Subject: Survey drone that needs no runway

Hello,

We build survey aircraft and sell them through dealers to mapping firms, forest services and patrol teams. Their multicopters land too soon, and our winged drone needs a field to land in. We want a battery-powered fixed-wing drone that takes off and lands vertically in a clearing. We expect to build 150 a year.

It should fly for 2.5 hours at about 75 km/h, including take-off and landing. It carries a steadied zoom and thermal camera that can look ahead, straight down and all the way round, plus 1 kg of payload at the same station. Pictures go to our 1.4 GHz ground station. Ready to fly, it must stay under 25 kg, because our customers' licences stop there.

Crews travel in estate cars, so no packed piece may be longer than 1.4 m. Two people should have it ready in 15 minutes with simple hand tools. They work in light rain and land on rough grass. Allow for three times its weight in the air, and for the same on its feet when it lands level. Standing on flat ground, the camera needs at least 70 mm underneath it.

This is a premium tool. Low weight and easy repair come before price, but dealers must be able to change a motor or a battery without sending the aircraft back.

We are a small airframe workshop, used to sheet work and bench assembly. We have no room for laying up composite shells, and at this volume we can't pay for steel moulds.

Please send us a design we can build from.

Regards,
Head of product

**Design reasoning**

### What 25 kg and 2.5 hours ask for

I plan for 22.7 kg at take-off: about 20.5 kg of pieces, 1.2 kg of leads, paint and adhesive, and 1 kg of payload. That is 223 N, or 56 N per rotor if four carry it.

In cruise, an assumed lift-to-drag ratio of 13 gives 17 N of drag. At 20.8 m/s and 60% drive efficiency that takes 590 W. With about 70 W of electronics, the current is 15 A at 44.4 V.

- Cruise: 15 A × 44.4 V × 2.5 h = 1.67 kWh
- Hover, 3 minutes at 88 A: 0.20 kWh
- Two packs of 25 Ah: 2.22 kWh, which leaves about 16%

The packs weigh 8.4 kg, so everything else has to be thin.

### Lifting, cruising and packing

| Choice | Taken | Rejected, and why |
|---|---|---|
| Vertical flight | Four fixed rotors and a pusher | Tilting front rotors save about 0.6 kg of pusher drive, but need two loaded pivots that must lock in both positions |
| Rotor size | 21 inch | 16 inch raises ideal hover power from 2.2 to 2.9 kW |
| Wing split | 1.24 m centre, two outer panels | Two halves of a 3.2 m wing are 1.6 m each, over the packing limit |
| Boom structure | 20 × 20 × 1.5 carbon box inside a fairing | A 0.45 mm plastic shell, 44 across, would see about 120 MPa under the rear load; polycarbonate yields near 60 |

Two booms, 1,170 mm apart, carry the lift rotors and an inverted-V tail, which leaves the middle free for the pusher. The rotors lean 4° outward. At full thrust each adds 104 N × sin 4° × 0.43 m = 3.1 N m of yaw to its 2.6 N m of drag torque.

Without payload the centre of gravity lies 20 mm ahead of the rotors' middle, and the front pair carries 52%. 1 kg at the camera moves it about 18 mm further forward and makes that 54%.

The payload is screwed to a plate of its own above the video unit. Its posts lead the load into the gimbal plate close to the frames. At three times the weight, payload (29 N), video unit and camera bend that plate by 0.61 N m, or 27 MPa beside its 40 mm hole; phenolic laminate takes about 100. With the payload on the plate's middle it would be 1.5 N m and 67 MPa.

### Carrying the wing across its joints

The worst case puts 185 N on an outer panel, for 3.3 g, together with two rotors at 104 N and 57 N from the tail on each side. At the root rib's outer face this is 185 × 0.93 + 265 × 0.456 = 293 N m, or about 265 MPa in the 30 × 24 × 1.5 carbon box. The tube maker must still confirm a compressive strength that covers this and the boom's box.

Each outer panel slides in on a 19 mm tube of 7075, held by two bushes 134 mm apart. Its moment at the outer bush is 185 N × 0.476 m = 88 N m, which gives 277 MPa against a yield of about 500.

Behind the rear hanger the boom's box carries 104 × 0.325 + 57 × 0.8 = 79 N m, about 135 MPa. Six M5 screws hold the booms and the rear of the wing, whose front sits on two pins. At 3 N m each clamps with about 3 kN.

### Turning the axes

| Axis | Needs | Drive gives |
|---|---|---|
| Lift rotor | 1.5 N m in hover, at the front (2.6 N m at 104 N, scaled to 60 N) | 1.7 N m rated, 3 peak |
| Pusher | 0.9 N m in cruise (500 W at 5,300 rpm); an estimated 2.2 at full thrust, standing | 1.8 N m rated, 2.8 peak |
| Control surface | 0.2 N m (0.5 × 266 Pa × 0.61 m × 0.05² m²) | 0.8 × 30/19 = 1.3 N m |
| Camera tilt and roll | 0.012 N m (0.25 kg, 5 mm out of balance) | 0.03 N m |
| Camera pan | about 0.015 N m to reach 120°/s in 0.1 s | 0.1 N m |

Rotors, pusher and camera are driven directly. The lift motors and the pusher each run in two ball bearings. A magnet on the pusher's bell faces a sensor in the tail collar, which tells the autopilot how the blades stand. A slip ring lets the camera pan endlessly.

### Landing on rough grass

Two bows of 6 mm 7075, 28 mm wide, stand on four feet. Unloaded, they hold the camera 83 mm above the ground; bows of 4 mm, 36 mm wide, would sag up to 20 mm at full weight and leave only 63 mm. At three times the weight, with the payload on board, a front foot takes 188 N. Over 172 mm, from the toe to the end of its wide middle, the bow sees 193 MPa, and 213 MPa at 25 kg, against a yield of about 500. Stiff bows give less, so the autopilot touches down at 0.5 m/s at most. With the rotors still carrying the aircraft, that puts about twice its weight on the feet (0.5 × √(3 / (9.81 × 0.019)) = 2.0, for a sag of 19 mm at three times the weight). Rubber washers and sleeved spacers let it rock without prying on its screws. The load then goes through an aluminium frame into two cradles that reach the hull's flanks.

### Light shells without lay-up or steel moulds

| Pieces | Material | Process, and what it asks of the shape |
|---|---|---|
| Pod, wing, tail and boom skins | Polycarbonate | Vacuum-formed in female moulds; split where each half draws out |
| Skin linings | Rigid foam, 3.4 mm | Pressed to the skin's curve |
| Frames, ribs, trays, webs | Phenolic laminate, mostly 1.5 mm | Laser-cut; slots and tongues set the positions |
| Tips, fairings, gimbal shells, small seats | PA12 | Powder-printed; no tool for complex shapes |
| Straps, cooling plates | 5052 | Laser-cut and folded |
| Legs, wing joiners | 7075-T6 | Bent sheet and tube |
| Root and boom ribs, hard points, couplers, motor seats | 6061-T6 | Cut from plate, milled or turned |
| Spars, boom spines, tail tubes | Carbon tube | Bought, cut to length |

Glass tape laps the main seams from inside. Motors, controllers, propellers, servos, packs, autopilot, camera and the 1.4 GHz radio are bought.

### Power that comes apart with the aircraft

Each pack has a 150 A fuse and an anti-spark plug. At the estimated 272 A peak of all five drives, each pack carries 136 A: within the fuse, but above the plug's continuous 110 A and its board terminals' 85 A. How long they and the packs bear that must be tested, and the autopilot must cap the drives to suit. One board under the centre wing distributes the power, with its outlets below the wing hatch. The 24 V outlet has a different plug family from the 12 V ones, so the leads can't be swapped.

Booms and outer panels connect by floating connectors as they are fitted. Each lift controller has a plug at both ends and about 85 mm of slack in its feed. Once its bond to the cooling plate is cut, it can slide to the motor's opening and lift out without soldering.

### Building and servicing it

1. Bond frames, trays and cradles together, raise the joined hull halves round them, then fit legs, camera, payload plate, decks and pusher.
2. Build the wing and tail panels on their spars, with each core already in its skin.
3. Fit out each boom's spine, close its shell, then add seats and motors.
4. Mount the centre wing, booms, outer panels and tail.
5. Load and strap the packs, and fit the propellers last.

In the field, 4 mm and 2.5 mm hexagon keys and two hand nuts do the rigging. The front hatch gives access to both packs.

### Check against the brief

The model that follows doesn't have four changes named below yet: the larger wing, the parachute, the wider aileron gap and the sealed lift controllers. All four hold up its release.

| Target | Verdict |
|---|---|
| Under 25 kg with 1 kg payload | Open: 22.7 kg on estimate without the four changes, which must share the 2.3 kg left; to be weighed |
| 2.5 h | To be tested; 16% reserve rests on the assumed drag, and at 25 kg it is about 8% (2.22 − 1.81 − 0.23 = 0.18 kWh) |
| 75 km/h | Not yet met safely: it is only 1.09 times stall speed, so the wing must grow, see below; to be tested |
| Packed pieces up to 1.4 m | Met with the lift propellers folded; the longest is the centre wing, 1.24 m |
| Vertical take-off and landing | To be tested; 4 × 90 N on spent packs is about 1.5 times the weight at 25 kg |
| 15 minutes, hand tools | Time to be tested |
| Three times weight, air and ground | Spar, joiner and leg worked out above, but spar and joiner to be worked out again for the larger wing; bonds and bends to be tested; ailerons may fail it, see below |
| 70 mm under camera | Not yet shown: 83 mm with the legs unloaded, less about 8 mm of sag at 25 kg (20 mm × (4/6)³ × 36/28 × 25/22.7), leaves 75 mm on estimate; to be measured, and the feet set lower if it falls short |
| Camera view | Met for movement: endless pan, 45° up to 135° down; steadiness to be tested; the legs cut into the view aft; is that acceptable, as the aircraft can turn? |
| 1 kg payload at the camera | Partly met: weight, balance and a mount of its own allow for it, but only in about 100 × 75 × 65 mm under the front hatch, with no view out; does that suit your payloads? |
| 1.4 GHz link | Radio chosen; link to be tested |
| Light rain | Not yet met: the lift controllers must be sealed, see below; then to be tested |
| Rough grass | To be tested; the leg sums are for a level landing |
| Easy repair | Legs, servos and whole panels unscrew, but a new servo's lead must be spliced; mending a bonded shell is to be tried out |
| Motor and pack changes at the dealer | Met: spare motors are supplied with their plugs fitted, and the pusher's with its shaft magnet, so it takes only plugs, straps, screws and, for the pusher, its propeller nut and a new level setting |
| No shell lay-up, no steel moulds | Met: the shells are vacuum-formed sheet with taped seams, for which aluminium moulds do |
| 150 a year | Forming and bonding times to be worked out |
| Price | Not costed |

These weak spots are still open:

- **Stall margin.** With 0.76 m² of wing, 75 km/h needs a lift coefficient of 1.1. If the wing reaches 1.3, it stalls at 69 km/h. The wing must grow to at least 1.03 m² (0.76 × (1.2 × 69/75)² × 25/22.7) to cruise at 1.2 times stall speed with up to 25 kg. A deeper chord keeps the span, but takes 359 mm at the booms (265 × 1.03/0.76) where the rotors leave 325 mm, so these must move 94 mm further apart on booms of 1.23 m; that adds weight and root moment, so spar, booms, balance and reserve must be worked out again.
- **Pusher clearance.** A blade pointing down is only 59 mm above the ground before the legs sag. At three times the weight they sag up to 25 mm at 25 kg, which leaves 34 mm in a level landing, but a tail-low one can break the blade. The autopilot therefore parks the blades level before landing, by the shaft sensor; their level position is set anew whenever propeller or motor has been off. Parking is to be tested: if it fails, a tail-low landing can still break a blade, and the legs must be lengthened.
- **No spare rotor.** Losing one lift motor in hover loses the aircraft. It needs a parachute fired by the autopilot and, as none opens near the ground, remote take-off and landing with everyone outside a drop radius; both have to be worked out, the parachute within what the other changes leave of the 2.3 kg to 25 kg.
- **Seals.** The squeeze of the nose seal and hatch gasket is unproven, and the boom vents and motors are open to spray. The lift controllers beside the vents must be potted and their plugs sealed, and the motors' maker must confirm that they bear rain.
- **Ailerons.** At 3.3 g the bent wing may press an aileron against its upper skin. The gap there must be widened to suit that bend, and full throw tested under load.

design.py (build123d, millimetres) builds the pieces and their assembly, and ends with product, the parts list, where each made piece names the folder of its shop programs. Its other words: bodies: what moves as one, the first standing still; joins: how the copies of a body hold; joints: a tree, each at 0 in the pose drawn; loops: pins that close a linkage; cables: drawn only; order: each copy with the way it comes from, and how far; show: about six seconds of the product at work; yearly: how many are made in a year; spec: the ratings, loads, sizes and flows of such a product; drives: what moves each axis; tools: tool points with their payload; balances: it walks, flies, swims or balances. Part 1 of 5:

FILE: design.py
import functools
import math
from bisect import bisect
from collections import namedtuple

from build123d import *

# x runs to the left wing, y aft from the nose, z up from the floor.
# The airframe is a moulded composite: thin skins, shaped under vacuum in female moulds and backed by pressed foam cores, on carbon tubes and laminate frames, with glass tape behind every seam.
SIDES = (1, -1)
PLATE, FITTING = 1.5, 10  # ribs and frames; aluminium hardpoints
TAPE, TAPE_BED = (20, 0.3), 0.22  # wet glass tape that laps a seam from inside, and the resin under it where the shells are closed on it
SEAM = 0.085  # half the glue line between two rims
BOND, SPIGOT_BOND = 0.15, 0.5  # bond line round a rib, and round a printed spigot
PLAY, CUT_PLAY, PRINT_PLAY = 0.1, 0.25, 0.3  # on the diameter of a bonded seat: drilled or routed, laser-cut, printed
TUBE_PLAY, CLEAR = 0.2, 2  # between a carbon box tube and a fitting, for the adhesive; round what passes through a shell
SLIDE_PLAY, LEAD_IN = 0.15, 0.5  # in an anodised field joint; the chamfer that starts a fit

# Wing and tail. A half profile: two nose points as parts of the chord, and the slope of its straight rear flank
Panel = namedtuple("Panel", "upper lower x0 x1 lead0 lead1 trail0 trail1")
UPPER = (((0.003, 0.045), (0.13, 0.112)), 0.165)
LOWER = (((0.002, 0.024), (0.07, 0.036)), 0.05)
EVEN = (((0.002, 0.03), (0.1, 0.058)), 0.085)
SKIN, EDGE, WING_LID = 0.5, 1.5, 1  # skin, half the trailing edge, and the hatch
CORE, CORE_BOND, CORE_NOSE, CORE_TAIL = 3.4, 0.05, 13, 34  # foam under the skins, and how far it stays from the leading and the trailing edge
WING_Z, DIHEDRAL, JOINT_GAP = 366, 3.6, 1.8
CENTRE = Panel(UPPER, LOWER, 0, 620, 428, 486, 746, 748)
OUTER = Panel(UPPER, LOWER, 0, 915, 486, 490, 748, 648)
TIP, TIP_WALL = 66, 1.4
SPAR_Y, SPAR_Z = 556, 7.5
CENTRE_SPAR, BOX_WALL, BOX_RADIUS = (30, 24), 1.5, 2.5  # a carbon box, which sets the ribs in line and takes the booms' twist; 293 N m at the root ribs are 265 MPa
JOINER, JOINER_WALL, JOINER_STUB, JOINER_BEND, JOINER_END, INNER_BUSH_X = 19, 1.4, 180, 300, 200, 451  # it is held in the box by a bush here and one inside the boom rib
Tube = namedtuple("Tube", "d wall start end")
OUTER_SPAR, TIP_SPAR = Tube(16, 1.95, 110, 510), Tube(12, 1, 440, 640)  # telescoping carbon tubes, bonded into the joiner
CENTRE_RIBS, OUTER_RIBS = (149.5, 290, 440, 615.5), (6.5, 45, 238, 333, 490, 630, 857)
CORE_SPANS, MIDDLE_CORE = {CENTRE: (152, 574), OUTER: (48, 902)}, (117, 478, 554)  # half width, front and rear of the one ahead of the hatch
HARD_RIB_END, RIB_FLANGE, RIB_WEB, POCKET_RADIUS = 706, 2.2, 1.2, 2.5
NOTCH_X, NOTCH_Y, LOWER_NOTCH_Y, ROOT_RIB_X, ROOT_RIB_NOSE = 147.5, 467, 473, 124, 473.5
CENTRE_SPAR_LENGTH = 2 * CENTRE_RIBS[-1] + PLATE
ROOT_SCREW_Y, BOOM_SCREWS_Y, SCREW_SINK, ROOT_SEAT_Z = 686, (533, 697), 7, -6
WING_PIN, WING_PIN_Z, WING_PIN_DEPTH, WING_SLIDE = 6, 2, 27, 12
LOCK_X, LOCK_Y, LOCK_Z, LOCK_D, LOCK_TOP = 607, 632, 5, 8, 21
BOOM_PLUG_Y, BOOM_PLUG, PANEL_PLUG_Y, PANEL_PLUG = 612, (14, 30), 606, (20, 8)
BOOM_PLUG_Z, PLUG_EARS, EAR, EAR_DROP, PLUG_SCREW, SOCKET_BODY = 357, 48, 2.5, 2.5, 20, 11  # mating plane; the flanges that screw plug and socket down
SCREW_HOLE, ROOT_FOOT_Z = 5.5, -12
LOCK_WASHER, RIGGING_THREAD = (9, 5.4, 1.8), 5  # outside, bore and length: under each rigging screw
WING_BLOCK, WING_TENON, WING_BLOCK_SCREWS, WING_BLOCK_THREAD = (11, 42), (23, 31), (17, 37), 10.5  # length and height; the rest down from its top
NOSE_SEAL, SADDLE_SEAL, REAR_SEAL, SEAL_SQUEEZE = 12, (6, 15), 8, 1.2  # the foam that the wing is drawn on: ahead of it, along the rims and under its trailing edge
ROOT_FAIRING_X = 132  # it ends there, short of a feather edge
WING_HATCH_X, WING_HATCH_Y, WING_HATCH_SCREW, HINGE_X = 80, (567, 716), (59, 705), 58
WING_WELL_Y, SILL, GASKET = (583, 690), (6, 11, 1.2), (4.5, 1.4, 2)  # the sill inside and outside the hatch's edge, and its floor; foam tape: width, squeezed and free
SWITCH_Y, SWITCH = 499, (22, 7)
TAIL_SLOPE, KNUCKLE_X = 30, 106
FIN = Panel(EVEN, EVEN, 12, 520, 1478, 1435, 1693, 1650)
FIN_RIBS, FIN_SPAR, FIN_SPAR_AT, FIN_SPAR_LENGTH, SPIGOT = (175, 337, 407), 10, 55, 535, 22
CORE_SPANS[FIN] = FIN.x0 + SPIGOT + 1, FIN.x1 - SPIGOT - 1
TAIL_JOINER_Y, TAIL_JOINER_D, TAIL_LOCK_X, TAIL_DOWEL_Y = 1536, 10, -8, 1610

# Control surfaces: panel, middle and length along the hinge, place of the horn from the middle, throw
Flap = namedtuple("Flap", "panel middle length horn throw")
AILERON = Flap(OUTER, 545, 610, -265, 20)
RUDDER = Flap(FIN, 262, 476, 95, 25)
FLAP_OF = {OUTER: AILERON, FIN: RUDDER}
NOSE_TAPES = {CENTRE: (152, 613), OUTER: (1, 902), FIN: CORE_SPANS[FIN]}  # their ends
FLAP_CHORD, STRIP = 50, (20, 0.3)
WEB_GAP, SERVO_PLATE, CABLE_HOLE = 1, 48, 6
HORN, ARM, PUSHROD, ROD_BESIDE, ROD_END, LINK_BALL = 30, 19, 66, 3.55, 15, 5.2
SERVO, SERVO_FRAME, SERVO_AHEAD, SERVO_BESIDE = (35, 30, 10), (62, 43), 4.5, 21.5
SERVO_SCREWS = [(x, y) for x in (-27, 27) for y in (-17, 17)]
SERVO_LUGS, SERVO_LUG = [(x, -14.7) for x in (-21, 21)], (5, 1.5)  # places in the frame; width and thickness

# Pod: y, half width, chine, keel. Decks: place along the chine, height above it, fullness
POD_WALL, NOSE_WALL, POD_END, NOSE_Z = 0.9, 1.1, 1062, 252
NOSE_RISE, REAR_FALL, REAR_START = 13, 9, (700, 360)
POD = [(0, 10, 252, 244), (12, 35, 255, 233), (35, 61, 260, 217), (80, 90, 270, 200), (150, 116, 287, 187), (240, 132, 307, 180), (340, 140, 331, 179),
       (446, 146, 355, 179), (560, 146, 357, 179), (700, 140, 357, 179), (780, 128, 347, 179), (860, 107, 335, 192), (960, 78, 319, 229), (1030, 54, 308, 254), (POD_END, 38, 303, 265)]
NOSE_DECK = [(2.1, 9, 0.6), (18, 26, 0.6), (46, 45, 0.6), (96, 64, 0.6), (172, 78, 0.6), (264, 79, 0.6), (363, 61, 0.6), (430, 45, 0.62), (462, 36, 0.76), (484, 30, 0.98)]
REAR_DECK = [(26, 5.2, 0.62), (59, 9.5, 0.62), (158, 21, 0.62), (258, 29, 0.62), (328, 34.5, 0.6), (360.5, 35, 0.58)]
RISE, RISE_SEAT, RISE_RUN = 7, 11, (32, 100, 48)  # under the rear antenna: height, radius of its level top, and how far it runs out sideways, ahead and aft
SADDLE_RIM = [(471.5, 354.5), (560, 354.5)]
Lid = namedtuple("Lid", "start height pitch length lift screws opening")
LID_GAP, CORNER_FILL, RECESS_FOOT = 0.3, NOSE_WALL, 3  # the recess has a chamfer at each foot, where a sharp tool would pinch the sheet
HATCH = Lid(91.6, 31, -2.5, 334, 1, [(88, 314)], [(42, 25), (78, 115), (78, 324)])
COVER_SIDE, COVER_RADIUS, COVER_SCREWS = ((106, 114), (88, 193), (61, 272)), 24, ((92, 128), (54, 258))  # in the rear deck: across, and along the chine
COVER_OPENING, REBATE, REBATE_RAMP = ((76, 126), (37, 258)), POD_WALL + 0.2, 2  # the cover lies flush in a moulded rebate with a sloping wall
FRAMES = (108, 237.5, 461.5, 691, 838, 985)
TRAY_Z, DECK_Z, DECK_HALF, SHELF_Z, SHELF_HALF, GIMBAL_PLATE_Z = 201.5, 315.5, 100, 293.5, 54, 235
LONGERON, LONGERON_D, LONGERON_LENGTH = (90, 284), 8, 610
PACK, PACKS_Y, STRAP, STRAPS_Y = (140, 150, 100), (320.5, 471), (25, 1.5), (280, 370, 428)  # two straps on the front pack, one on the rear
PACK_PLAY, PAD_SQUEEZE, END_PAD, END_PAD_Z, TOP_PAD, TOP_PAD_Y = 4, 1.5, (130, 50, 8), 273, (100, 20, 15), 522  # the packs touch only tray, straps and foam
PACK_FRAME_Y = PACKS_Y[1] + PACK[1] / 2 + END_PAD[2] - PAD_SQUEEZE
PACK_PLUG, PACK_PLUG_AT, PACK_PLUG_PITCH = (26, 12), (22, 452, 338), 13  # QS8, at the rear edge of the hatch
PLUG_GRIP = 0.04  # what holds a power plug in its socket
BOARD, BOARD_THICK, BOARD_RADIUS, BOARD_Y, STANDOFF = (150, 130), 2, 3, 553, 10
BOARD_HOLES = [(s * x, y) for x, y in ((69, -23), (50, -60), (16, 43), (69, 57)) for s in SIDES]
TERMINALS, TERMINAL, LUG = ((62, -38), (67, -52)), (10, 10, 8), (10, 1.5, 8, 16)  # M5, for a pack's inner and outer lead; a lug's width, palm, barrel and reach
OUTLET, OUTLET_PITCH, OUTLETS_X, OUTLETS_Y = (16, 8.2), 7.2, (-58, -32, 0, 32, 58), 43  # XT60, under the wing hatch
TERMINAL_PIN, TERMINAL_PITCH = 1.85, 4.435  # the holes for a terminal's nine pins (Redcube THR)
PLUGS_Y, PLUGS_X = 58, {"sense": -52, "radio": -40.5, "autopilot B": -31.5, "autopilot A": 31.5, "video": 40.5, "signals": 55}
VIDEO_PLUG_PITCH, VIDEO_PLUG_HEIGHT = 3.96, 16.5  # JST VH with two pins, mated; the 12 V plugs are JST XH
WING_PLUG, WING_PLUG_SHELL, WING_PLUG_SCREWS, WING_SOCKET, WING_HOOD = (53, 12.5), (38.4, 7.9, 6), 47.1, 6, 23  # D-sub 25, amid that row: flange, shell, screw centres and heights
AUTOPILOT, AUTOPILOT_Y, AUTOPILOT_PAD, RECEIVER_AT = (79, 88.5, 23), 684, 3, (-70, 660)
RADIO, RADIO_AT, VIDEO, VIDEO_Y = (59, 111, 20), (-17, 905), (108, 85, 24), 178
VIDEO_POSTS = [(x, VIDEO_Y + y) for x in (-35, 35) for y in (-48, 48)]
PAYLOAD_POST = 30  # the payload's plate stands over the video unit
PAYLOAD_POSTS, PAYLOAD_HOLES = ([(x, VIDEO_Y + y) for x in (-a, a) for y in (-b, b)] for a, b in ((48, 48), (30, 25)))
ESC, AIRSPEED_AT = (22, 62, 11), (0, 123)
PHASE_PLUG, FEED_PLUG, DRIVE_PLUG, DRIVE_PLUG_Z = (18, 8), (16, 8), (12, 7), 5.5  # one in each end of a controller, and neither fits the other's socket; body and engaged length
BELLY_PLATE, BELLY_PLATE_Y, BELLY_POST, BELLY_BOLTS, HEAT_SINK = (96, 2), 622, 20, 78, (44, 60, 12)  # the pusher's controller is cooled by the airstream
PIN_PLATE, PIN_PLATE_SCREWS = (18, 53, 4), (-18, -36)
COLLAR_Y, COLLAR_WALL, COLLAR_TAPER, COLLAR_FLANGE, COLLAR_PILOT, COLLAR_BOLTS = 1030, 2.5, 0.25, 5, 30, (13, 19)
LINING = POD_WALL + BOND  # the depth of what is bonded into the shells
KEEL_TAPES, CHINE_TAPES, TAPE_SECTIONS = ((24, 120), (234, 572), (680, 1018)), {"nose": (120, 458), "rear": (34, 330)}, 36
ANTENNAS, ANTENNA_SEAT, WHIP_AT, WHIP_LEAN, WHIP_FERRULE = {"nose": (462, 0.7), "rear": (293, 0.15)}, 12, 46, 5, 8
ANTENNA_PAD, ANTENNA_WASHER = (70, 30, 2), 26  # under the front and the rear antenna
MAGNET, MAGNETS = (12, 3), ((-62, 17), (62, 17))  # they hold the front of the hatch down
LATCH_SCREW = 11  # to each side of a hatch screw
PITOT_D, PITOT_LENGTH = 8, 67

# Legs
LEGS_Y, LEG_WIDTH, LEG_THICK, LEG_TOP, LEG_FLAT, LEG_SLOPE, LEG_KNEE, LEG_ANKLE, LEG_TOE = (370, 808), 28, 6, 178, 80, 62, 48, 48, 18  # thick enough to keep 70 mm under the camera, and bent to eight times that
LEG_TOE_RADIUS = 12
LEG_ROOT, LEG_BOLTS = (56, 50), [(x, y) for x in (-44, 44) for y in (-16, 16)]  # width and reach of the wide middle
LEG_BLOCK, LEG_BLOCK_BARS, LEG_BLOCKS_Z, BEARER, LEG_TENON = (100, 60, 6), (12, 6), (188, 198), 3, 20  # one frame takes all four bolts of a leg, and is tenoned into two bulkheads
LEG_SPACER, LEG_SLEEVE, LEG_HOLE, LEG_RUBBER, LEG_WASHER = 12, 7, 7.5, (2.5, 2), 1  # the bow rocks on the spacers' sleeves, between rubber washers: free and squeezed
BEARERS = [(LEGS_Y[0] - LEG_BLOCK[1] / 2 - BEARER, BEARER), (LEGS_Y[0] + LEG_BLOCK[1] / 2, BEARER), (LEGS_Y[1] - LEG_BLOCK[1] / 2 - PLATE, PLATE)]  # front face and thickness

# Booms: y, half width, height above and below the axis
BOOM_X, BOOM_Z, BOOM_WALL, CANT = 585, 332, 0.45, 4
BOOM = [(106, 4, 4, 4), (110, 12, 9.5, 8.5), (118, 21.5, 15, 12.5), (135, 32, 20.5, 16), (170, 39, 23, 18), (215, 31, 23, 20), (262, 22, 22, 22), (418, 22, 22, 22), (445, 22.5, 27, 22),
        (482, 24, 38, 22), (560, 24, 38, 22), (735, 23, 36, 22), (785, 22, 24, 22), (815, 22, 22, 22), (940, 22, 22, 22), (985, 31, 23, 22), (1027, 39, 24, 23),
        (1070, 31, 22, 22), (1115, 20, 19, 19), (1150, 18, 18, 18), (1200, 18, 18, 18)]
SADDLE = [(477, 70), (479.5, 30), (492, 22.8), (580, 22.8), (820, 34.3), (820, 70)]
HANGER_TOPS, HANGER_WALL = (24, 29.3), 4.2
HANGER_CHEEK, HANGER_SEAT = 2.5, FITTING + 0.3  # two cheeks take the boom rib's foot between them
ROTORS_Y = (170, 1027)
SPINE, SPINE_Z, SPINE_SPAN = 20, -4, (148, 1195)  # one carbon tube inside the shell carries both motors and the tail
FORMERS_Y, ESCS_Y, BOOM_TAPE, AIR_INLET = (222, 973.5), (265, 932), (262, 935, 12), (14, 50)  # each controller lies beside its motor's opening, and is reached through it
SHEET, COOLING_PLATE, MOTOR_STRAP = 1, (76, 19), (12, 43)  # aluminium that is bent round the tube: length and depth under a controller; width and span under a motor
SEAT_D, SEAT_Z, SEAT_FLOOR, SEAT_HEIGHT = 68, SPINE_Z + SPINE / 2, 3, 22
VENT, VENT_CIRCLE, VENTS = 11, 48, 4  # through the motor's base; one takes the phase leads
PLUG_WAY, PLUG_WAY_CIRCLE = 20, 44  # in the seat, under the vents: the leads' plug passes them
LIFT_D, LIFT_HEIGHT, LIFT_BOLTS, PROP_BOLTS, HUB_HEIGHT = 63, 35, 45, 18, 19
ROTOR_ANGLES = (42, 131, 145, 55)  # left front, left rear, right front, right rear
ROTOR_HANDS = (-1, 1, 1, -1)
# Blades: radius, chord, sweep, rise, pitch angle
LIFT_BLADE = [(33, 17, 0, 0, 3), (55, 33, 4, 0, 19), (85, 47, 7, 1, 23), (120, 44, 6, 2, 17), (165, 37, 4, 4, 13), (210, 30, 3, 6, 9), (254, 23, 3, 8, 8), (266, 8, 11, -7, 8)]
PUSHER_BLADE = [(10, 20, 0, 0, 25), (40, 23, 0, 0, 31), (80, 36, 0, 0, 26), (120, 38, 0, 0, 19), (170, 30, 0, 0, 14), (215, 20, 1, 0, 12), (236, 13, 3, 0, 11), (243, 5, 5, 0, 10)]
PUSHER_Z, PUSHER_ANGLE, CAGE_LENGTH, CAGE_FLANGE, CAGE_FLOOR, CAGE_BOLTS, PUSHER_BOLTS = 302, 7, 62, 4, 3, 67, 30
CAGE_WINDOWS, CAGE_CORNER = [[(-13.5, 7), (13.5, 7), (0, 53)], *([(s * 17, 9), (s * 17, 56), (s * 3, 56)] for s in SIDES)], 2.2  # across and along, on top and on both flanks: they leave a truss
CAGE_SLOT = (24, 58)  # underneath, open through the flange: the motor's leads slide along it
COUPLER_THREAD, COUPLER_PITCH, COUPLER_FACE, TAIL_TUBE, TAIL_TUBE_WALL, TAIL_TUBE_SPAN, FAIRING_Y = 38, 1.5, 42, 33, 1, (1262, 1485), 1424

# Gimbal
GIMBAL_Y, GIMBAL_Z, BALL_R, BALL_HALF, GIMBAL_HOLE = 176, 134, 51, 27, 106
FACET, WINDOW_D, BALL_SPLIT = 44.5, 36, 24
PAN_PLATE_Z, PAN_MOTOR, SMALL_MOTOR, DAMPER, DAMPER_CIRCLE = 58, (44, 24), (28, 14), (10, 15), 64
PAN_FACES = {"stator": (26, 4, 3, 12.5), "rotor": (26, 4, 3, 12.5)}  # bolt circle, screws, thread, bore
SMALL_FACES = {"stator": (16, 2, 2, 6), "rotor": (18, 2, 2, 6)}

# Turned pieces: radius and height, round the section
MOTOR_SEAT = [(6, 0), (33.5, 0), (SEAT_D / 2, 0.5), (SEAT_D / 2, SEAT_HEIGHT), (32.7, SEAT_HEIGHT), (32.7, SEAT_FLOOR), (6, SEAT_FLOOR)]
PUSHER_CAGE = [(25.5, 0), (37, 0), (37, CAGE_FLANGE), (28.7, CAGE_FLANGE), (27.5, 32), (27.5, CAGE_LENGTH - 1), (26.5, CAGE_LENGTH), (8, CAGE_LENGTH), (8, CAGE_LENGTH - CAGE_FLOOR), (25.5, CAGE_LENGTH - CAGE_FLOOR)]
COUPLER_BORE, SPIGOT_COLLAR, SPIGOT_FLOOR, TENON, TAIL_LEAD_WAY = 29, 5, -2, (30, 13), (4, 8.5)  # the square tenon's length and bore; size and height of the lead's hole
SPIGOT_NECK = 34.5 / 2  # it carries on into the shell as a collar
BOOM_SPIGOT = [(0, -SPIGOT_COLLAR), (SPIGOT_NECK - LEAD_IN, -SPIGOT_COLLAR), (SPIGOT_NECK, LEAD_IN - SPIGOT_COLLAR), (SPIGOT_NECK, 27), (18, 27), (COUPLER_THREAD / 2, 28), (COUPLER_THREAD / 2, COUPLER_FACE - 1), (18, COUPLER_FACE),
               (COUPLER_BORE / 2 + LEAD_IN, COUPLER_FACE), (COUPLER_BORE / 2, COUPLER_FACE - LEAD_IN), (COUPLER_BORE / 2, SPIGOT_FLOOR), (0, SPIGOT_FLOOR)]
SPIGOT_SCREW, SPIGOT_SCREW_TURN = 10, 20  # along the spigot, and above the level
O_RING, O_RING_Z, O_RING_GROOVE = (30, 2), 14, 2.6  # it drags in the nut, so that this can't shake loose
TAIL_SOCKET = [(12.5, -24), (13.6, -24), ((COUPLER_BORE - SLIDE_PLAY) / 2, -23), ((COUPLER_BORE - SLIDE_PLAY) / 2, 0), (17.7, 0), (17.7, 4), (TAIL_TUBE / 2, 4), (TAIL_TUBE / 2, 19.8), (15.45, 19.8), (15.45, 64.5),
               (14.95, 65), (13.3, 65), (13.3, 4), (12.5, 2)]
COUPLER_NUT = [(COUPLER_THREAD / 2, -13), (21, -13), (22.5, -11.5), (22.5, 9), (19.5, 12), (19.5, 17), (18.5, 18), (16.7, 18), (16.7, 4.9), (17.1, 4), (19.2, 4), (19.2, 0.5), (COUPLER_THREAD / 2, 0.5)]
NUT_GROOVE, NUT_GROOVES_Z = (2, 1), (-7.5, -2.5, 2.5)  # they leave the ribs of the grip
PITOT_HOLDER = [(4.05, -8), (4.9, -8), (4.9, 0), (10, 0), (10, 0.5), (5.2, 6), (4.05, 6)]
SILL_NUT = [(1.5, -6), (4.7, -6), (5, -5.7), (5, -1.4), (3.5, -1.4), (3.5, -0.3), (3.2, 0), (1.5, 0)]
BUSH_D, HATCH_POST, WING_BUSH = 7, 30, 11.5
THUMB_SCREWS = {"long": (5, 35), "short": (5, 20), "hatch": (3, 35), "cover": (3, 8), "wing": (3, 16), "plug": (3, 28)}


def sin(angle):
    return math.sin(math.radians(angle))


def cos(angle):
    return math.cos(math.radians(angle))


def circle(d, count, first=0):
    """Places on a bolt circle."""
    return [(d / 2 * cos(first + 360 * k / count), d / 2 * sin(first + 360 * k / count)) for k in range(count)]


def corners(x, y):
    return [(a, b) for a in (-x, x) for b in (-y, y)]


def rod(d, start, end):
    way = Vector(end) - Vector(start)
    return Solid.make_cylinder(d / 2, way.length, Plane(start, z_dir=way))


def block(x, y, z):
    return Solid.make_box(abs(x[1] - x[0]), y[1] - y[0], z[1] - z[0], Plane((min(x), y[0], z[0])))


def sideways(points, reach=200, grown=0.0):
    """An outline in y and z, drawn through along x."""
    outline = Wire.make_polygon([(-reach, y, z) for y, z in points])
    return Solid.extrude(Face(outline.offset_2d(grown) if grown else outline), (2 * reach, 0, 0))


def closed(*runs):
    """An outline of runs of points: four or more are a Bezier curve, fewer are corners."""
    runs = [[Vector(p) for p in run] for run in runs]
    edges = []
    for run, following in zip(runs, runs[1:] + runs[:1]):
        edges += [Edge.make_bezier(*run)] if len(run) > 3 else [Edge.make_line(a, b) for a, b in zip(run, run[1:])]
        if (run[-1] - following[0]).length > 1e-6:
            edges.append(Edge.make_line(run[-1], following[0]))
    return Wire(edges)


def faired(rows, at):
    """The sizes at a place, on curves through the rows that never overshoot them."""
    at = min(max(at, rows[0][0] - 0.3), rows[-1][0] + 0.3)
    k = min(max(bisect([r[0] for r in rows], at) - 1, 0), len(rows) - 2)

    def slope(i, j):
        p, q = ((rows[n + 1][j] - rows[n][j]) / (rows[n + 1][0] - rows[n][0]) for n in (max(i - 1, 0), min(i, len(rows) - 2)))
        return 2 * p * q / (p + q) if p * q > 0 else 0

    h = rows[k + 1][0] - rows[k][0]
    t = (at - rows[k][0]) / h
    return [(1 + 2 * t) * (1 - t) ** 2 * rows[k][j] + t * (1 - t) ** 2 * h * slope(k, j) + t * t * (3 - 2 * t) * rows[k + 1][j] + t * t * (t - 1) * h * slope(k + 1, j) for j in range(1, len(rows[0]))]


def within(size, at, wall):
    """What is left of a size that changes along a shell, inside its wall."""
    return min(size(at + wall * sin(a)) - wall * cos(a) for a in range(-80, 81, 5)) if wall else size(at)


def bezier(points, t):
    n = len(points) - 1
    return sum(math.comb(n, k) * t ** k * (1 - t) ** (n - k) * p for k, p in enumerate(points))


def place_on(points, axis, value):
    """Where a Bezier curve has this first or second coordinate."""
    low, high, rising = 0, 1, points[-1][axis] > points[0][axis]
    for _ in range(20):
        t = (low + high) / 2
        low, high = (t, high) if (bezier([p[axis] for p in points], t) < value) == rising else (low, t)
    return t


def curve_at(points, axis, value):
    return [bezier([p[j] for p in points], place_on(points, axis, value)) for j in (0, 1)]


def inset(points, walls):
    """The points of the Bezier curve that runs a wall further to the right; walls: where it faces along u, and along v."""
    outer, last = [complex(*p) for p in points], len(points) - 1
    tangents = [bezier([b - a for a, b in zip(outer, outer[1:])], k / last) for k in range(last + 1)]
    shifts = [0j] * len(points)
    for k, tangent in list(enumerate(tangents)) * 12:
        normal = -1j * tangent / abs(tangent)
        shifts[k] += normal * (walls[0] * normal.real ** 2 + walls[1] * normal.imag ** 2 - (bezier(shifts, k / last) / normal).real)
    return [((p + s).real, (p + s).imag) for p, s in zip(outer, shifts)]


def split(points, t):
    """The points of a Bezier curve's two parts, before and after t."""
    def at(run):
        return tuple(bezier([p[j] for p in run], t) for j in (0, 1))

    return [at(points[:k + 1]) for k in range(len(points))], [at(points[k:]) for k in range(len(points))]


def stations(rows, count, start=None, through=()):
    """Places for the sections of a loft: they crowd where its sizes change."""
    start = rows[0][0] if start is None else start
    fine = [start + (rows[-1][0] - start) * k / 2000 for k in range(2001)]
    sizes, run = [faired(rows, y) for y in fine], [0]
    for a, b in zip(sizes, sizes[1:]):
        run.append(run[-1] + math.hypot(fine[1] - fine[0], 2 * max(abs(p - q) for p, q in zip(a, b))))
    places = [fine[bisect(run, run[-1] * k / count) - 1] for k in range(count)] + [fine[-1]]
    for y in through:
        places[min(range(count), key=lambda k: abs(places[k] - y))] = y
    return places


def turned(profile, *holes):
    with BuildPart() as part:
        with BuildSketch(Plane.XZ):
            Polygon(*profile, align=None)
        revolve(axis=Axis.Z)
        if holes:
            add(holes, mode=Mode.SUBTRACT)
    return part.part


def tube(d, wall, length):
    with BuildPart() as part:
        with BuildSketch():
            Circle(d / 2)
            Circle(d / 2 - wall, mode=Mode.SUBTRACT)
        extrude(amount=length)
    return part.part


def box_tube(size, length):
    with BuildPart() as part:
        with BuildSketch():
            RectangleRounded(*size, BOX_RADIUS)
            RectangleRounded(*(side - 2 * BOX_WALL for side in size), BOX_RADIUS - BOX_WALL, mode=Mode.SUBTRACT)
        extrude(amount=length)
    return part.part


def carbon_tube(size):
    return tube(size.d, size.wall, size.end - size.start)


Fold = namedtuple("Fold", "corners thick length")


def setback(fold, angle):
    return fold.thick * (1 + (angle > 0)) * math.tan(math.radians(abs(angle) / 2))


def fold_runs(fold):
    """The straights and bends of a sheet that is bent to one thickness of radius. Its corners, in y and z, are those of its underside."""
    ways = [Vector(b) - Vector(a) for a, b in zip(fold.corners, fold.corners[1:])]
    angles = [math.degrees(math.atan2(a.cross(b).Z, a.dot(b))) for a, b in zip(ways, ways[1:])]
    setbacks = [setback(fold, angle) for angle in (0, *angles, 0)]
    return ways[0].normalized(), [way.length - a - b for way, a, b in zip(ways, setbacks, setbacks[1:])], angles


def folded(fold, *holes):
    heading, straights, angles = fold_runs(fold)
    with BuildPart() as part:
        with BuildSketch(Plane.YZ):
            with BuildLine():
                ends = []
                for up in (0, fold.thick):
                    start = Vector(fold.corners[0]) + Vector(-heading.Y, heading.X) * up
                    run = Line(start, start + heading * straights[0])
                    for angle, length in zip(angles, straights[1:]):
                        bend = JernArc(run @ 1, run % 1, 2 * fold.thick - up if angle > 0 else fold.thick + up, angle)
                        run = Line(bend @ 1, bend @ 1 + (bend % 1) * length)
                    ends.append((start, run @ 1))
                for a, b in zip(*ends):
                    Line(a, b)
            make_face()
        extrude(amount=fold.length / 2, both=True)
        if holes:
            add(holes, mode=Mode.SUBTRACT)
    return part.part


def other_hand(piece):
    with BuildPart() as part:
        add(piece.mirror(Plane.YZ))
    return part.part


def prism(face):
    return Solid.extrude(face.moved(Pos(0, 0, -60)), (0, 0, 180))


def pierced(shell, openings):
    """A formed shell with its routed openings."""
    with BuildPart() as part:
        add(shell)
        if openings:
            add([prism(face) for face in openings], mode=Mode.SUBTRACT)
    return part.part


def spot(d, x, y):
    return Face(Wire.make_circle(d / 2, Plane((x, y, 0))))


def rounded(points, radius):
    face = Face(Wire.make_polygon(points))
    return face.fillet_2d(radius, face.vertices())


def slot(width, length, radius, x=0, y=0):
    return rounded([(x + a * width / 2, y + b * length / 2) for a, b in ((-1, -1), (1, -1), (1, 1), (-1, 1))], radius)


def plate(outline, thickness, openings=(), lugs=()):
    """A flat piece: its outline, the lugs that stand on it, and its openings."""
    with BuildPart() as part:
        with BuildSketch():
            add(outline)
            for lug in lugs:
                add(lug)
            for opening in openings:
                add(opening, mode=Mode.SUBTRACT)
        extrude(amount=thickness, dir=(0, 0, 1))
    return part.part


def strip(u, v):
    return Face(Wire.make_polygon([(u[0], v[0]), (u[1], v[0]), (u[1], v[1]), (u[0], v[1])]))


def common(a, b):
    return list(a.intersect(b).faces())


def along(x, thickness=PLATE):
    """The place of a rib whose middle stands at x."""
    return Location(Plane((x - thickness / 2, 0, 0), (0, 1, 0), (1, 0, 0)))


def across(y, thickness=PLATE):
    """The place of a frame whose front stands at y."""
    return Location(Plane((0, y + thickness, 0), (1, 0, 0), (0, -1, 0)))


AFT, DOWN = Rot(-90, 0, 0), Rot(180, 0, 0)


# ---------------------------------------------------------------- wing and tail panels
def edges_at(panel, x):
    t = ((abs(x) if panel is CENTRE else x) - panel.x0) / (panel.x1 - panel.x0)
    return panel.lead0 + t * (panel.lead1 - panel.lead0), panel.trail0 + t * (panel.trail1 - panel.trail0)


def profile(panel, up, lead, trail, wall=0.0, rim=SEAM):
    """Half a section: five points of its curve, the end of its flank and the foot of its trailing edge."""
    (nose, slope), chord = panel.upper if up > 0 else panel.lower, trail - lead
    points = [(0, 0), *((u * chord, v * chord) for u, v in nose), *((u * chord, EDGE + slope * chord * (1 - u)) for u in (0.38, 0.72, 1)), (chord + 0.05, 0)]
    if wall:
        tail = chord - wall
        points = [*inset(points[:5], (wall, wall)), (tail, EDGE + slope * wall - wall * math.hypot(1, slope)), (tail + 0.05, 0)]
    if wall > 2:
        points[1] = (wall + 0.5, max(points[1][1], 0.3))
    return [(lead + u, up * (v if 0 < k < 6 else rim)) for k, (u, v) in enumerate(points)]


def surface_z(panel, x, y, up=1, wall=0.0):
    points = profile(panel, up, *edges_at(panel, x), wall)
    curve = [[bezier([p[j] for p in points[:5]], k / 200) for j in (0, 1)] for k in range(201)] + [points[5]]
    k = bisect([p[0] for p in curve], y)
    (y0, z0), (y1, z1) = curve[k - 1], curve[k]
    return z0 + (z1 - z0) * (y - y0) / (y1 - y0)


def half_panel(panel, up, wall=0.0, past=0.0, over=0.0):
    """The body above or below the chord plane; past and over lengthen it beyond its rim and its ends."""
    sections = []
    for x in (-panel.x1 - over, 0, panel.x1 + over) if panel is CENTRE else (panel.x0 - over, panel.x1 + over):
        p = [(x, y, z) for y, z in profile(panel, up, *edges_at(panel, x), wall)]
        skirt = [[(x, p[6][1] + past / 20, -up * past), (x, p[0][1] - past / 20, -up * past)]] if past else []
        sections.append(closed(p[:5], p[4:], *skirt))
    return Solid.make_loft(sections, ruled=True)


def whole_section(panel, lead, trail, wall=0.0, end=None):
    """Both halves of a section in the XY plane, cut off square at end."""
    top, bottom = (profile(panel, up, lead, trail, wall, 0) for up in SIDES)
    end = top[5][0] if end is None else end
    tail = [(end, p[4][1] + (p[5][1] - p[4][1]) * (end - p[4][0]) / (p[5][0] - p[4][0])) for p in (top, bottom)]
    return closed(top[:5], tail, bottom[4::-1])


def sweep_of(panel):
    return math.degrees(math.atan2(panel.trail1 - panel.trail0, panel.x1 - panel.x0))


def hinge_frame(flap, side=1):
    """In its panel: x along the hinge line, which lies on the upper surface."""
    panel = flap.panel
    return Pos(side * flap.middle, edges_at(panel, flap.middle)[1] - FLAP_CHORD, EDGE + panel.upper[1] * FLAP_CHORD) * Rot(0, 0, side * sweep_of(panel))


def servo_frame(flap, side=1):
    return hinge_frame(flap, side) * Pos(side * (flap.horn + SERVO_BESIDE), -PUSHROD - SERVO_AHEAD, ARM - HORN)


def flat_on(place, face):
    return face.moved(Pos(0, 0, -place.position.Z) * place)


SPAR_FRONT, SPAR_REAR = (SPAR_Y + way * CENTRE_SPAR[0] / 2 for way in (-1, 1))
SPAR_BUSHES_X = (INNER_BUSH_X, BOOM_X)
ROOT_FEET = ((SPAR_FRONT - 6, SPAR_REAR + 6), (ROOT_SCREW_Y - 6, ROOT_SCREW_Y + 6))  # they pass through the lower skin
BOOM_FEET = ((BOOM_SCREWS_Y[0] - 6, SPAR_REAR + 6), (BOOM_SCREWS_Y[1] - 6, BOOM_SCREWS_Y[1] + 6))


def servo_bay(flap):
    return flat_on(servo_frame(flap), slot(SERVO_FRAME[0] + PLAY, SERVO_FRAME[1] + PLAY, 4))


def skin_openings(panel, up):
    if panel is not CENTRE:
        flap = FLAP_OF[panel]
        return [flat_on(hinge_frame(flap), slot(flap.length + 2, 80, 1.6, 0, 39.5)), *[servo_bay(flap)] * (up < 0)]
    screws = [(s * x, y) for s in SIDES for x, y in ((ROOT_RIB_X, ROOT_SCREW_Y), *((BOOM_X, y) for y in BOOM_SCREWS_Y))]
    y0, y1 = WING_HATCH_Y
    if up > 0:
        return [slot(2 * NOTCH_X, 100, 1.6, 0, NOTCH_Y - 50), slot(2 * WING_HATCH_X + 1.2, y1 - y0 + 1.2, 1.6, 0, (y0 + y1) / 2), slot(SWITCH[0] + PLAY, SWITCH[1] + PLAY, 2, 0, SWITCH_Y),
                *(spot(9.5 if abs(x) < BOOM_X else 12, x, y) for x, y in screws), *(spot(7.5, s * LOCK_X, LOCK_Y) for s in SIDES)]
    feet = [slot(width + 2 * CLEAR, b - a + 2, 1.6, s * x, (a + b) / 2) for s in SIDES for x, width, spans in ((ROOT_RIB_X, FITTING, ROOT_FEET), (BOOM_X, HANGER_SEAT + 2 * HANGER_CHEEK, BOOM_FEET)) for a, b in spans]
    return [slot(2 * NOTCH_X, 100, 1.6, 0, LOWER_NOTCH_Y - 50), slot(2 * WING_HATCH_X, WING_WELL_Y[1] - WING_WELL_Y[0], 8, 0, sum(WING_WELL_Y) / 2), *feet,
            *(slot(BOOM_PLUG[0] + 2 * CLEAR, PLUG_EARS + 1, 2, s * BOOM_X, BOOM_PLUG_Y) for s in SIDES), *(spot(BUSH_D + PLAY, s * WING_HATCH_SCREW[0], WING_HATCH_SCREW[1]) for s in SIDES)]


@functools.cache
def skin(panel, up):
    return pierced(half_panel(panel, up).cut(half_panel(panel, up, SKIN, 3, 5)), skin_openings(panel, up))


CORE_FACES = SKIN + CORE_BOND, SKIN + CORE_BOND + CORE
Core = namedtuple("Core", "panel up x0 x1")
MIDDLE = Core(CENTRE, 1, -MIDDLE_CORE[0], MIDDLE_CORE[0])


def core_of(panel, up):
    return Core(panel, up, *CORE_SPANS[panel])


def lining(panel, up, x, depth):
    """All of a section that lies deeper than so far under one skin; ahead of the cores it runs out level."""
    lead, trail = edges_at(panel, x)
    curve = inset(split([(y, up * z) for y, z in profile(panel, up, lead, trail)[:5]], 0.14)[1], (depth, depth))
    slope = (panel.upper if up > 0 else panel.lower)[1]
    flank, base = [curve[-1], (trail + 60, EDGE - 60 * slope - depth * math.hypot(1, slope))], [(trail + 60, -70), (lead - 80, -70), (lead - 80, curve[0][1])]
    return closed(*([(y, up * z) for y, z in run] for run in (curve, flank, base)))


def lining_body(core, depth):
    places = [core.x0 - 30, *[0] * (core.x0 < 0), core.x1 + 30]
    return Solid.make_loft([lining(core.panel, core.up, x, depth).moved(along(x, 0)) for x in places], ruled=True)


def core_ends(panel, x):
    """Its front and its rear edge, which stays ahead of a flap's web."""
    lead, trail = edges_at(panel, x)
    return lead + CORE_NOSE, trail - CORE_TAIL if panel is CENTRE else web_y(FLAP_OF[panel], x) - 0.5


def core_plan(core):
    if core is MIDDLE:
        half, front, rear = MIDDLE_CORE
        return slot(2 * half, rear - front, 3, 0, (front + rear) / 2).cut(slot(SWITCH[0] + CLEAR, SWITCH[1] + CLEAR, 3, 0, SWITCH_Y)).faces()[0]
    outline = rounded([(x, core_ends(core.panel, x)[end]) for x, end in ((core.x0, 0), (core.x1, 0), (core.x1, 1), (core.x0, 1))], 3)
    return outline.cut(servo_bay(FLAP_OF[core.panel])).faces()[0] if core.up < 0 and core.panel is not CENTRE else outline


@functools.cache
def foam_core(core):
    """Rigid foam, pressed to the shape of its skin and bonded to it under vacuum."""
    with BuildPart() as part:
        add(prism(core_plan(core)))
        add(lining_body(core, CORE_FACES[0]), mode=Mode.INTERSECT)
        add(lining_body(core, CORE_FACES[1]), mode=Mode.SUBTRACT)
    return part.part


@functools.cache
def nose_tape(panel):
    """It laps the seam of the leading edge, and cures as the two shells are closed."""
    def section(x):
        (a, b), (c, d) = ([split(profile(panel, up, *edges_at(panel, x), wall, 0)[:5], 0.2)[0] for up in SIDES] for wall in (SKIN + TAPE_BED, SKIN + TAPE_BED + TAPE[1]))
        return closed(a[::-1], b, d[::-1], c).moved(along(x, 0))

    with BuildPart() as part:
        add(Solid.make_loft([section(x) for x in NOSE_TAPES[panel]], ruled=True))
    return part.part


def cored(panel, x):
    return CORE_SPANS[panel][0] < x < CORE_SPANS[panel][1]


def window(panel, x, y0, y1, web=3, radius=1.5, floor=-20):
    depth = web + (CORE_FACES[1] if cored(panel, x) else SKIN)
    return rounded([(y, max(surface_z(panel, x, y, up) - up * depth, floor)) for y, up in ((y0, -1), (y1, -1), (y1, 1), (y0, 1))], radius)


def rib(panel, x, openings, end=None, thickness=PLATE, feet=()):
    """It stands between the cores, or between the skins where these have none, and ends behind the nose tape."""
    (a, b), (c, d) = edges_at(panel, x - thickness / 2), edges_at(panel, x + thickness / 2)
    lead, trail = max(a, c), min(b, d)
    if cored(panel, x):
        outline = common(*(Face(lining(panel, up, x, CORE_FACES[1] + PLAY)) for up in SIDES))[0]
        end = core_ends(panel, x)[1] if panel is CENTRE else web_y(FLAP_OF[panel], x + thickness / 2) - 0.02
    else:
        outline, end = Face(whole_section(panel, lead, trail, SKIN + BOND, trail - 10)), end or trail - 18
    return plate(common(outline, strip((lead + CORE_NOSE, end), (-30, 40)))[0], thickness, openings, feet)


def spar_seat(under=0):
    """Round the box; under: how much further it opens downward."""
    return slot(CENTRE_SPAR[0] + TUBE_PLAY, CENTRE_SPAR[1] + TUBE_PLAY + under, BOX_RADIUS, SPAR_Y, SPAR_Z - under / 2)


def centre_rib(number):
    """It drops over the spar by a notch."""
    x, plug = CENTRE_RIBS[number], slot(PANEL_PLUG[0] + CUT_PLAY, PANEL_PLUG[1] + 0.6, 1, PANEL_PLUG_Y, SPAR_Z)
    front = max(edges_at(CENTRE, x)[0] + 24, ROOT_RIB_NOSE + 6)
    inner = [window(CENTRE, x, 580, 634), window(CENTRE, x, 640, 672)]
    return rib(CENTRE, x, [spar_seat(20), window(CENTRE, x, front, SPAR_FRONT - 6), *([plug, spot(LOCK_D + 0.4, LOCK_Y, LOCK_Z)] if x == CENTRE_RIBS[-1] else inner)])


def screw_seat(x, y):
    return round(surface_z(CENTRE, x, y) - SCREW_SINK)


HARD_RIB_POCKETS = {ROOT_RIB_X: ((506, 537, -20), (575, 589, -20), (634, 679, -20)), BOOM_X: ((598, 626, 6), (638, 689, -20))}  # front, rear and lowest edge
ROOT_RIB_WINDOW = (593, 630)  # for the leads


def rib_pockets(x):
    return [window(CENTRE, x, y0, y1, RIB_FLANGE, POCKET_RADIUS, floor) for y0, y1, floor in HARD_RIB_POCKETS[x]]


def rib_windows(x):
    return [spar_seat(), *[window(CENTRE, x, *ROOT_RIB_WINDOW, 4.5, POCKET_RADIUS)] * (x == ROOT_RIB_X)]


def hard_rib(x, feet, screws, openings):
    """An aluminium rib, pocketed from both sides, with a flat seat under each screw's head; feet: their span and z. It goes on the spar dry, and the chamfers take the adhesive's nozzle."""
    seats = [strip((y - 5, y + 5), (screw_seat(x, y), 40)) for y in screws]
    body = rib(CENTRE, x, [*rib_windows(x), *seats, *openings], HARD_RIB_END, FITTING, [strip(span, (z, 0)) for span, z in feet])
    with BuildPart() as part:
        add(body)
        mouths = [wire for end in (0, -1) for wire in part.faces().sort_by(Axis.Z)[end].inner_wires() if SPAR_FRONT < wire.bounding_box().center().X < SPAR_REAR]
        chamfer([edge for wire in mouths for edge in wire.edges()], LEAD_IN)
        add([Solid.extrude(face.moved(Pos(0, 0, (FITTING + s * RIB_WEB) / 2)), (0, 0, s * FITTING)) for face in rib_pockets(x) for s in SIDES], mode=Mode.SUBTRACT)
        add([rod(SCREW_HOLE, (y, -20, FITTING / 2), (y, 40, FITTING / 2)) for y in screws], mode=Mode.SUBTRACT)
    return part.part


def make_root_rib():
    with BuildPart() as part:
        add(hard_rib(ROOT_RIB_X, zip(ROOT_FEET, (ROOT_FOOT_Z, ROOT_SEAT_Z)), [ROOT_SCREW_Y], [strip((400, ROOT_RIB_NOSE), (-30, 40))]))
        add(rod(WING_PIN + PLAY, (ROOT_RIB_NOSE, WING_PIN_Z, FITTING / 2), (ROOT_RIB_NOSE + WING_PIN_DEPTH, WING_PIN_Z, FITTING / 2)), mode=Mode.SUBTRACT)
    return part.part


SOCKET_SEAT_Z, SOCKET_THREAD, RIB_CABLE_AT, RIB_BUSH = BOOM_PLUG_Z + EAR_DROP + EAR - WING_Z, 7, (586, 7), FITTING + 4


def make_boom_rib():
    """The boom's socket is screwed up into its arch; the aileron's lead passes through it in a bush."""
    arch = slot(BOOM_PLUG[1] + 3, 40, 1.5, BOOM_PLUG_Y, BOOM_PLUG_Z + SOCKET_BODY + 0.5 - WING_Z - 20)
    seat = strip((BOOM_PLUG_Y - (PLUG_EARS + 1) / 2, BOOM_PLUG_Y + (PLUG_EARS + 1) / 2), (-30, SOCKET_SEAT_Z))
    with BuildPart() as part:
        add(hard_rib(BOOM_X, zip(BOOM_FEET, (BOOM_Z + top - WING_Z for top in HANGER_TOPS)), BOOM_SCREWS_Y, [arch, seat, strip((400, 521), (-30, 40)), spot(LEAD_BUSH[0], *RIB_CABLE_AT)]))
        add([rod(3, (y, -10, FITTING / 2), (y, SOCKET_SEAT_Z + SOCKET_THREAD, FITTING / 2)) for y in (BOOM_PLUG_Y - PLUG_SCREW, BOOM_PLUG_Y + PLUG_SCREW)], mode=Mode.SUBTRACT)
    return part.part


def plug_outline(size):
    """Of what is bonded into a box tube."""
    return slot(*(side - 2 * BOX_WALL - TUBE_PLAY for side in size), BOX_RADIUS - BOX_WALL)


SPAR_BUSH_BORE = JOINER + SLIDE_PLAY


def make_spar_bush():
    with BuildPart() as part:
        add(plate(plug_outline(CENTRE_SPAR), FITTING, [spot(SPAR_BUSH_BORE, 0, 0)]))
        chamfer(part.faces().sort_by(Axis.Z)[-1].inner_wires()[0].edges(), LEAD_IN)
        chamfer(part.faces().sort_by(Axis.Z)[0].outer_wire().edges(), LEAD_IN)
    return part.part


def make_nose_web():
    """It closes the wing's notch from skin to skin, and presses on the nose seal."""
    half, front = CENTRE_RIBS[0] - PLATE / 2 - BOND, ROOT_RIB_NOSE - PLATE
    outline = [(x, surface_z(CENTRE, x, front, up, SKIN + BOND)) for up in (-1, 1) for x in (half, 0, -half)[::up]]
    return plate(Face(Wire.make_polygon(outline)), PLATE, [spot(WING_PIN + CUT_PLAY, s * ROOT_RIB_X, WING_PIN_Z) for s in SIDES])


def web_y(flap, x):
    """The front of the web that closes a panel ahead of its flap."""
    return edges_at(flap.panel, x)[1] - FLAP_CHORD - (PLATE + WEB_GAP) / cos(sweep_of(flap.panel))


AILERON_CABLE = (600, 11)

def outer_rib(number):
    """The two at the root sit on the joiner and take the lock pin. The servo's plate lies between the third and the fourth."""
    x = OUTER_RIBS[number]
    spar = [spot(d + CUT_PLAY, SPAR_Y, SPAR_Z) for d, end in ((JOINER, JOINER_END), (OUTER_SPAR.d, OUTER_SPAR.end), (TIP_SPAR.d, TIP_SPAR.end)) if x < end][:1]
    notch = [slot(TIP_SPAR.d + CUT_PLAY, 20, 0.5, SPAR_Y, SPAR_Z + 10)] * (number in (4, 5))
    lock = [spot(LOCK_D + 0.3, LOCK_Y, (LOCK_Z - x * sin(DIHEDRAL)) / cos(DIHEDRAL))] * (number < 2)
    plug = slot(PANEL_PLUG[0] + CUT_PLAY, PANEL_PLUG[1] + 0.6, 1, PANEL_PLUG_Y, SPAR_Z - x * sin(DIHEDRAL))
    rear = [window(OUTER, x, 574, 620)] if number in (1, 4) else {0: [plug], 2: [spot(CABLE_HOLE, *AILERON_CABLE)]}.get(number, [])
    return rib(OUTER, x, [*spar, *notch, *lock, *rear, *([window(OUTER, x, 512, 540)] if number < 5 else [])])


FIN_CABLE = (92, 4.7)  # behind the leading edge, and above the chord


def make_fin_rib():
    x = FIN_RIBS[0]
    lead = edges_at(FIN, x)[0]
    cable_way = slot(CABLE_HOLE, 2 * CABLE_HOLE, 2, lead + FIN_CABLE[0], FIN_CABLE[1] + CABLE_HOLE / 2)
    return rib(FIN, x, [spot(FIN_SPAR + 0.35, lead + FIN_SPAR_AT, 0), cable_way])


def flap_web(flap):
    """It stands between the skins ahead of a flap, and closes the panel's torsion box; its y is the hinge frame's z."""
    upper = flap_lines(flap)[1]
    return plate(strip((-flap.length / 2, flap.length / 2), (flap_bottom(flap, -WEB_GAP) + SKIN + BOND / 2, upper * WEB_GAP - (SKIN + BOND) * math.hypot(1, upper))), PLATE)


def servo_plate(flap):
    """It lies on the servo's frame, and leads the pushrod's force into the ribs on both sides."""
    x = servo_frame(flap).position.X
    inner, outer = OUTER_RIBS[2:4] if flap is AILERON else FIN_RIBS[1:]
    return plate(strip((inner + (PLATE + PLAY) / 2 - x, outer - (PLATE + PLAY) / 2 - x), (-SERVO_PLATE / 2, SERVO_PLATE / 2)), PLATE, [slot(30, 18, 4)])


def flap_lines(flap):
    """Chord, and the slopes of the upper and the lower face, square to the hinge."""
    square = cos(sweep_of(flap.panel))
    return FLAP_CHORD * square, flap.panel.upper[1] / square, flap.panel.lower[1] / square


def flap_bottom(flap, y):
    chord, upper, lower = flap_lines(flap)
    return -upper * chord - 2 * EDGE - lower * (chord - y)


def flap_fold(flap):
    """One skin, wrapped round the core from trailing edge to trailing edge; the front is bevelled for the downward throw."""
    chord, upper, _ = flap_lines(flap)
    heel = -flap_bottom(flap, 0) * math.tan(math.radians(flap.throw + 3))
    return Fold([(chord, -upper * chord), (0, 0), (heel, flap_bottom(flap, heel)), (chord, flap_bottom(flap, chord))], SKIN, flap.length)


def flap_core_profile(flap):
    """A wedge of foam, whose front corners are cut back from the skin's bends."""
    corners = [Vector(p) for p in flap_fold(flap).corners]
    faces = [(a, b, (b - a).normalized()) for a, b in zip(corners, corners[1:])]
    return [tuple(p + Vector(-way.Y, way.X) * CORE_FACES[0])[:2] for (a, b, way), (start, end) in zip(faces, ((0.2, 2.5), (2.5, 1.2), (1.2, 0.2))) for p in (a + way * start, b - way * end)]


def flap_core(flap):
    with BuildPart() as part:
        with BuildSketch(Plane.YZ):
            Polygon(*flap_core_profile(flap), align=None)
        extrude(amount=flap.length / 2, both=True)
    return part.part


def hinge_strip(flap):
    """Aramid tape; it lies on the skin and not in the laminate"""
    return plate(strip((-flap.length / 2, flap.length / 2), (-STRIP[0] / 2, STRIP[0] / 2)), STRIP[1])


def horn(flap):
    foot = [(y, flap_bottom(flap, y) - drop) for y, drop in ((9, 0.05), (33, 0.05), (33, 1.6), (9, 1.6))]
    with BuildPart() as part:
        add(sideways(foot, 7))
        add(sideways([(10, flap_bottom(flap, 10) - 1), (30, flap_bottom(flap, 30) - 1), (2.5, -HORN - 2.5), (-2.5, -HORN + 2.5)], 1.5))
        add(rod(8, (-1.5, 0, -HORN), (1.5, 0, -HORN)))
        add(rod(3, (-2, 0, -HORN), (2, 0, -HORN)), mode=Mode.SUBTRACT)
    return part.part


def make_servo_frame():
    """The servo is screwed in by its lugs; the arm turns in a bay at either end."""
    width, length, height = SERVO
    with BuildPart() as part:
        with BuildSketch(Plane.XY.offset(-height / 2)):
            RectangleRounded(*(size + PLAY - PRINT_PLAY for size in SERVO_FRAME), 4)
        extrude(amount=height + 1.5)
        add(block((-width / 2 - 0.2, width / 2 + 0.2), (SERVO_AHEAD - 22.2, SERVO_AHEAD + 8.2), (-height, height / 2 + PRINT_PLAY)), mode=Mode.SUBTRACT)
        add(block((-SERVO_BESIDE - 2.6, SERVO_BESIDE + 2.6), (SERVO_AHEAD - 22.2, -11), (-height, SERVO_LUG[1] / 2)), mode=Mode.SUBTRACT)
        add(block((-SERVO_BESIDE - 3, SERVO_BESIDE + 3), (-12, SERVO_AHEAD + 5), (-height, height)), mode=Mode.SUBTRACT)
        add([block((s * (width / 2 + 0.2), s * (SERVO_BESIDE + 2.5)), (-11, 18), (-height, height)) for s in SIDES], mode=Mode.SUBTRACT)
        add([rod(1.7, (x, y, -height), (x, y, height)) for x, y in SERVO_SCREWS + SERVO_LUGS], mode=Mode.SUBTRACT)
    return part.part


def make_servo_cover():
    return plate(slot(*SERVO_FRAME, 4), 1, [slot(5, 26, 1, -SERVO_BESIDE, SERVO_AHEAD), *(spot(2.4, *at) for at in SERVO_SCREWS)])


def make_servo_case():
    width, length, height = SERVO
    with BuildPart() as part:
        with Locations((SERVO_BESIDE, 8 - length / 2)):
            Box(width, length, height)
        fillet(part.edges().filter_by(Axis.X), 1)
        with BuildSketch():
            with Locations((SERVO_BESIDE, SERVO_LUGS[0][1] - SERVO_AHEAD)):
                SlotCenterToCenter(2 * SERVO_LUGS[1][0], SERVO_LUG[0])
                with Locations(*((x, 0) for x, _ in SERVO_LUGS)):
                    Circle(1.2, mode=Mode.SUBTRACT)
        extrude(amount=SERVO_LUG[1] / 2, both=True)
        add([rod(5.1, (0, 0, 0), (12, 0, 0)), rod(8.1, (6, 0, 0), (8.1, 0, 0))], mode=Mode.SUBTRACT)
    return part.part


def make_servo_output():
    with BuildPart() as part:
        with BuildSketch(Plane.YZ.offset(-1.5)):
            with Locations((0, -ARM / 2)):
                SlotCenterToCenter(ARM, 7, rotation=90)
            with Locations((0, -ARM)):
                Circle(1, mode=Mode.SUBTRACT)
        extrude(amount=3)
        add([rod(5, (0, 0, 0), (11.9, 0, 0)), rod(8, (6.05, 0, 0), (8.05, 0, 0))])
    return part.part


def make_pushrod():
    return turned([(r, z + 14 - PUSHROD) for r, z in pin_profile(2, PUSHROD - 14, 0.2)])


def make_rod_end():
    with BuildPart() as part:
        add([rod(7.4, (-1.5, 0, 0), (1.5, 0, 0)), rod(3.9, (0, 3, 0), (0, ROD_END, 0))])
        add([ball_body(LINK_BALL / 2 + 0.04), rod(2, (0, 6, 0), (0, ROD_END, 0))], mode=Mode.SUBTRACT)
    return part.part


def make_link_ball():
    half = ROD_BESIDE - 1.5
    with BuildPart() as part:
        add(ball_body(LINK_BALL / 2))
        Box(2 * half, 2 * LINK_BALL, 2 * LINK_BALL, mode=Mode.INTERSECT)
        add(rod(2.05, (-3, 0, 0), (3, 0, 0)), mode=Mode.SUBTRACT)
    return part.part


def make_wing_joiner():
    """It is bent by the dihedral, and slides into the centre spar."""
    root, way = Vector(-cos(DIHEDRAL), 0, sin(DIHEDRAL)), Vector(1, 0, 0)
    corner, leg = Vector(SPAR_Z * math.tan(math.radians(DIHEDRAL / 2)), 0, 0), JOINER_BEND * math.tan(math.radians(DIHEDRAL / 2))
    with BuildPart() as part:
        with BuildLine() as line:
            Line(corner + root * JOINER_STUB, corner + root * leg)
            TangentArc(corner + root * leg, corner + way * leg, tangent=-root)
            Line(corner + way * leg, way * JOINER_END)
        with BuildSketch(Plane(corner + root * JOINER_STUB, z_dir=-root)):
            Circle(JOINER / 2)
            Circle(JOINER / 2 - JOINER_WALL, mode=Mode.SUBTRACT)
        sweep(path=line.line)
    return part.part


def rib_section(panel, x, wall=0.0, end=None):
    lead, trail = edges_at(panel, x)
    return whole_section(panel, lead, trail, wall, None if end is None else trail - end).moved(along(x, 0))


def make_left_wing_tip():
    """A raked tip; its spigot stands between the skins."""
    root = OUTER.x1 + 0.15
    lead, trail = edges_at(OUTER, root)

    def section(angle, wall):
        x, size = root + TIP * sin(angle), cos(angle)
        shape = whole_section(OUTER, 0, (trail - lead) * size if wall else trail - lead, wall, (trail - lead) * size - 8 if wall else None)
        shape = shape if wall else shape.transform_geometry(Matrix([[size, 0, 0, 0], [0, size, 0, 0], [0, 0, 1, 0], [0, 0, 0, 1]]))
        return shape.moved(along(x, 0) * Pos(edges_at(OUTER, x)[1] - (trail - lead) * size, 0))

    with BuildPart() as part:
        add(Solid.make_loft([section(a, 0) for a in (0, 12, 24, 36, 48, 60, 72, 84)]))
        add(Solid.make_loft([rib_section(OUTER, x, SKIN + SPIGOT_BOND, 14) for x in (root - 12, root)], ruled=True))
        pocket = Solid.make_loft([rib_section(OUTER, root - 14, 2.2, 30), rib_section(OUTER, root + 2, 2.2, 30)], ruled=True)
        add(pocket, mode=Mode.SUBTRACT)
        add(Solid.make_loft([section(a, TIP_WALL) for a in (1.2, 14, 27, 40)]), mode=Mode.SUBTRACT)
    return part.part


def fin_spar_point(x):
    return Vector(x, edges_at(FIN, x)[0] + FIN_SPAR_AT, 0)


def fin_pocket(x0, x1, y0, y1, wall):
    """A hollow of the tail's section, between two lines parallel to its leading edge."""
    sections = []
    for x in (x0, x1):
        lead = edges_at(FIN, x)[0]
        ys = [lead + y0 + (y1 - y0) * k / 4 for k in range(5)]
        sections.append(Wire.make_polygon([(x, y, up * (surface_z(FIN, x, y) - wall)) for up in SIDES for y in ys[::up]]))
    return Solid.make_loft(sections, ruled=True)


SPAR_WEB, TOP_END = (FIN_SPAR_AT - 9, FIN_SPAR_AT + 9), KNUCKLE_X - 4
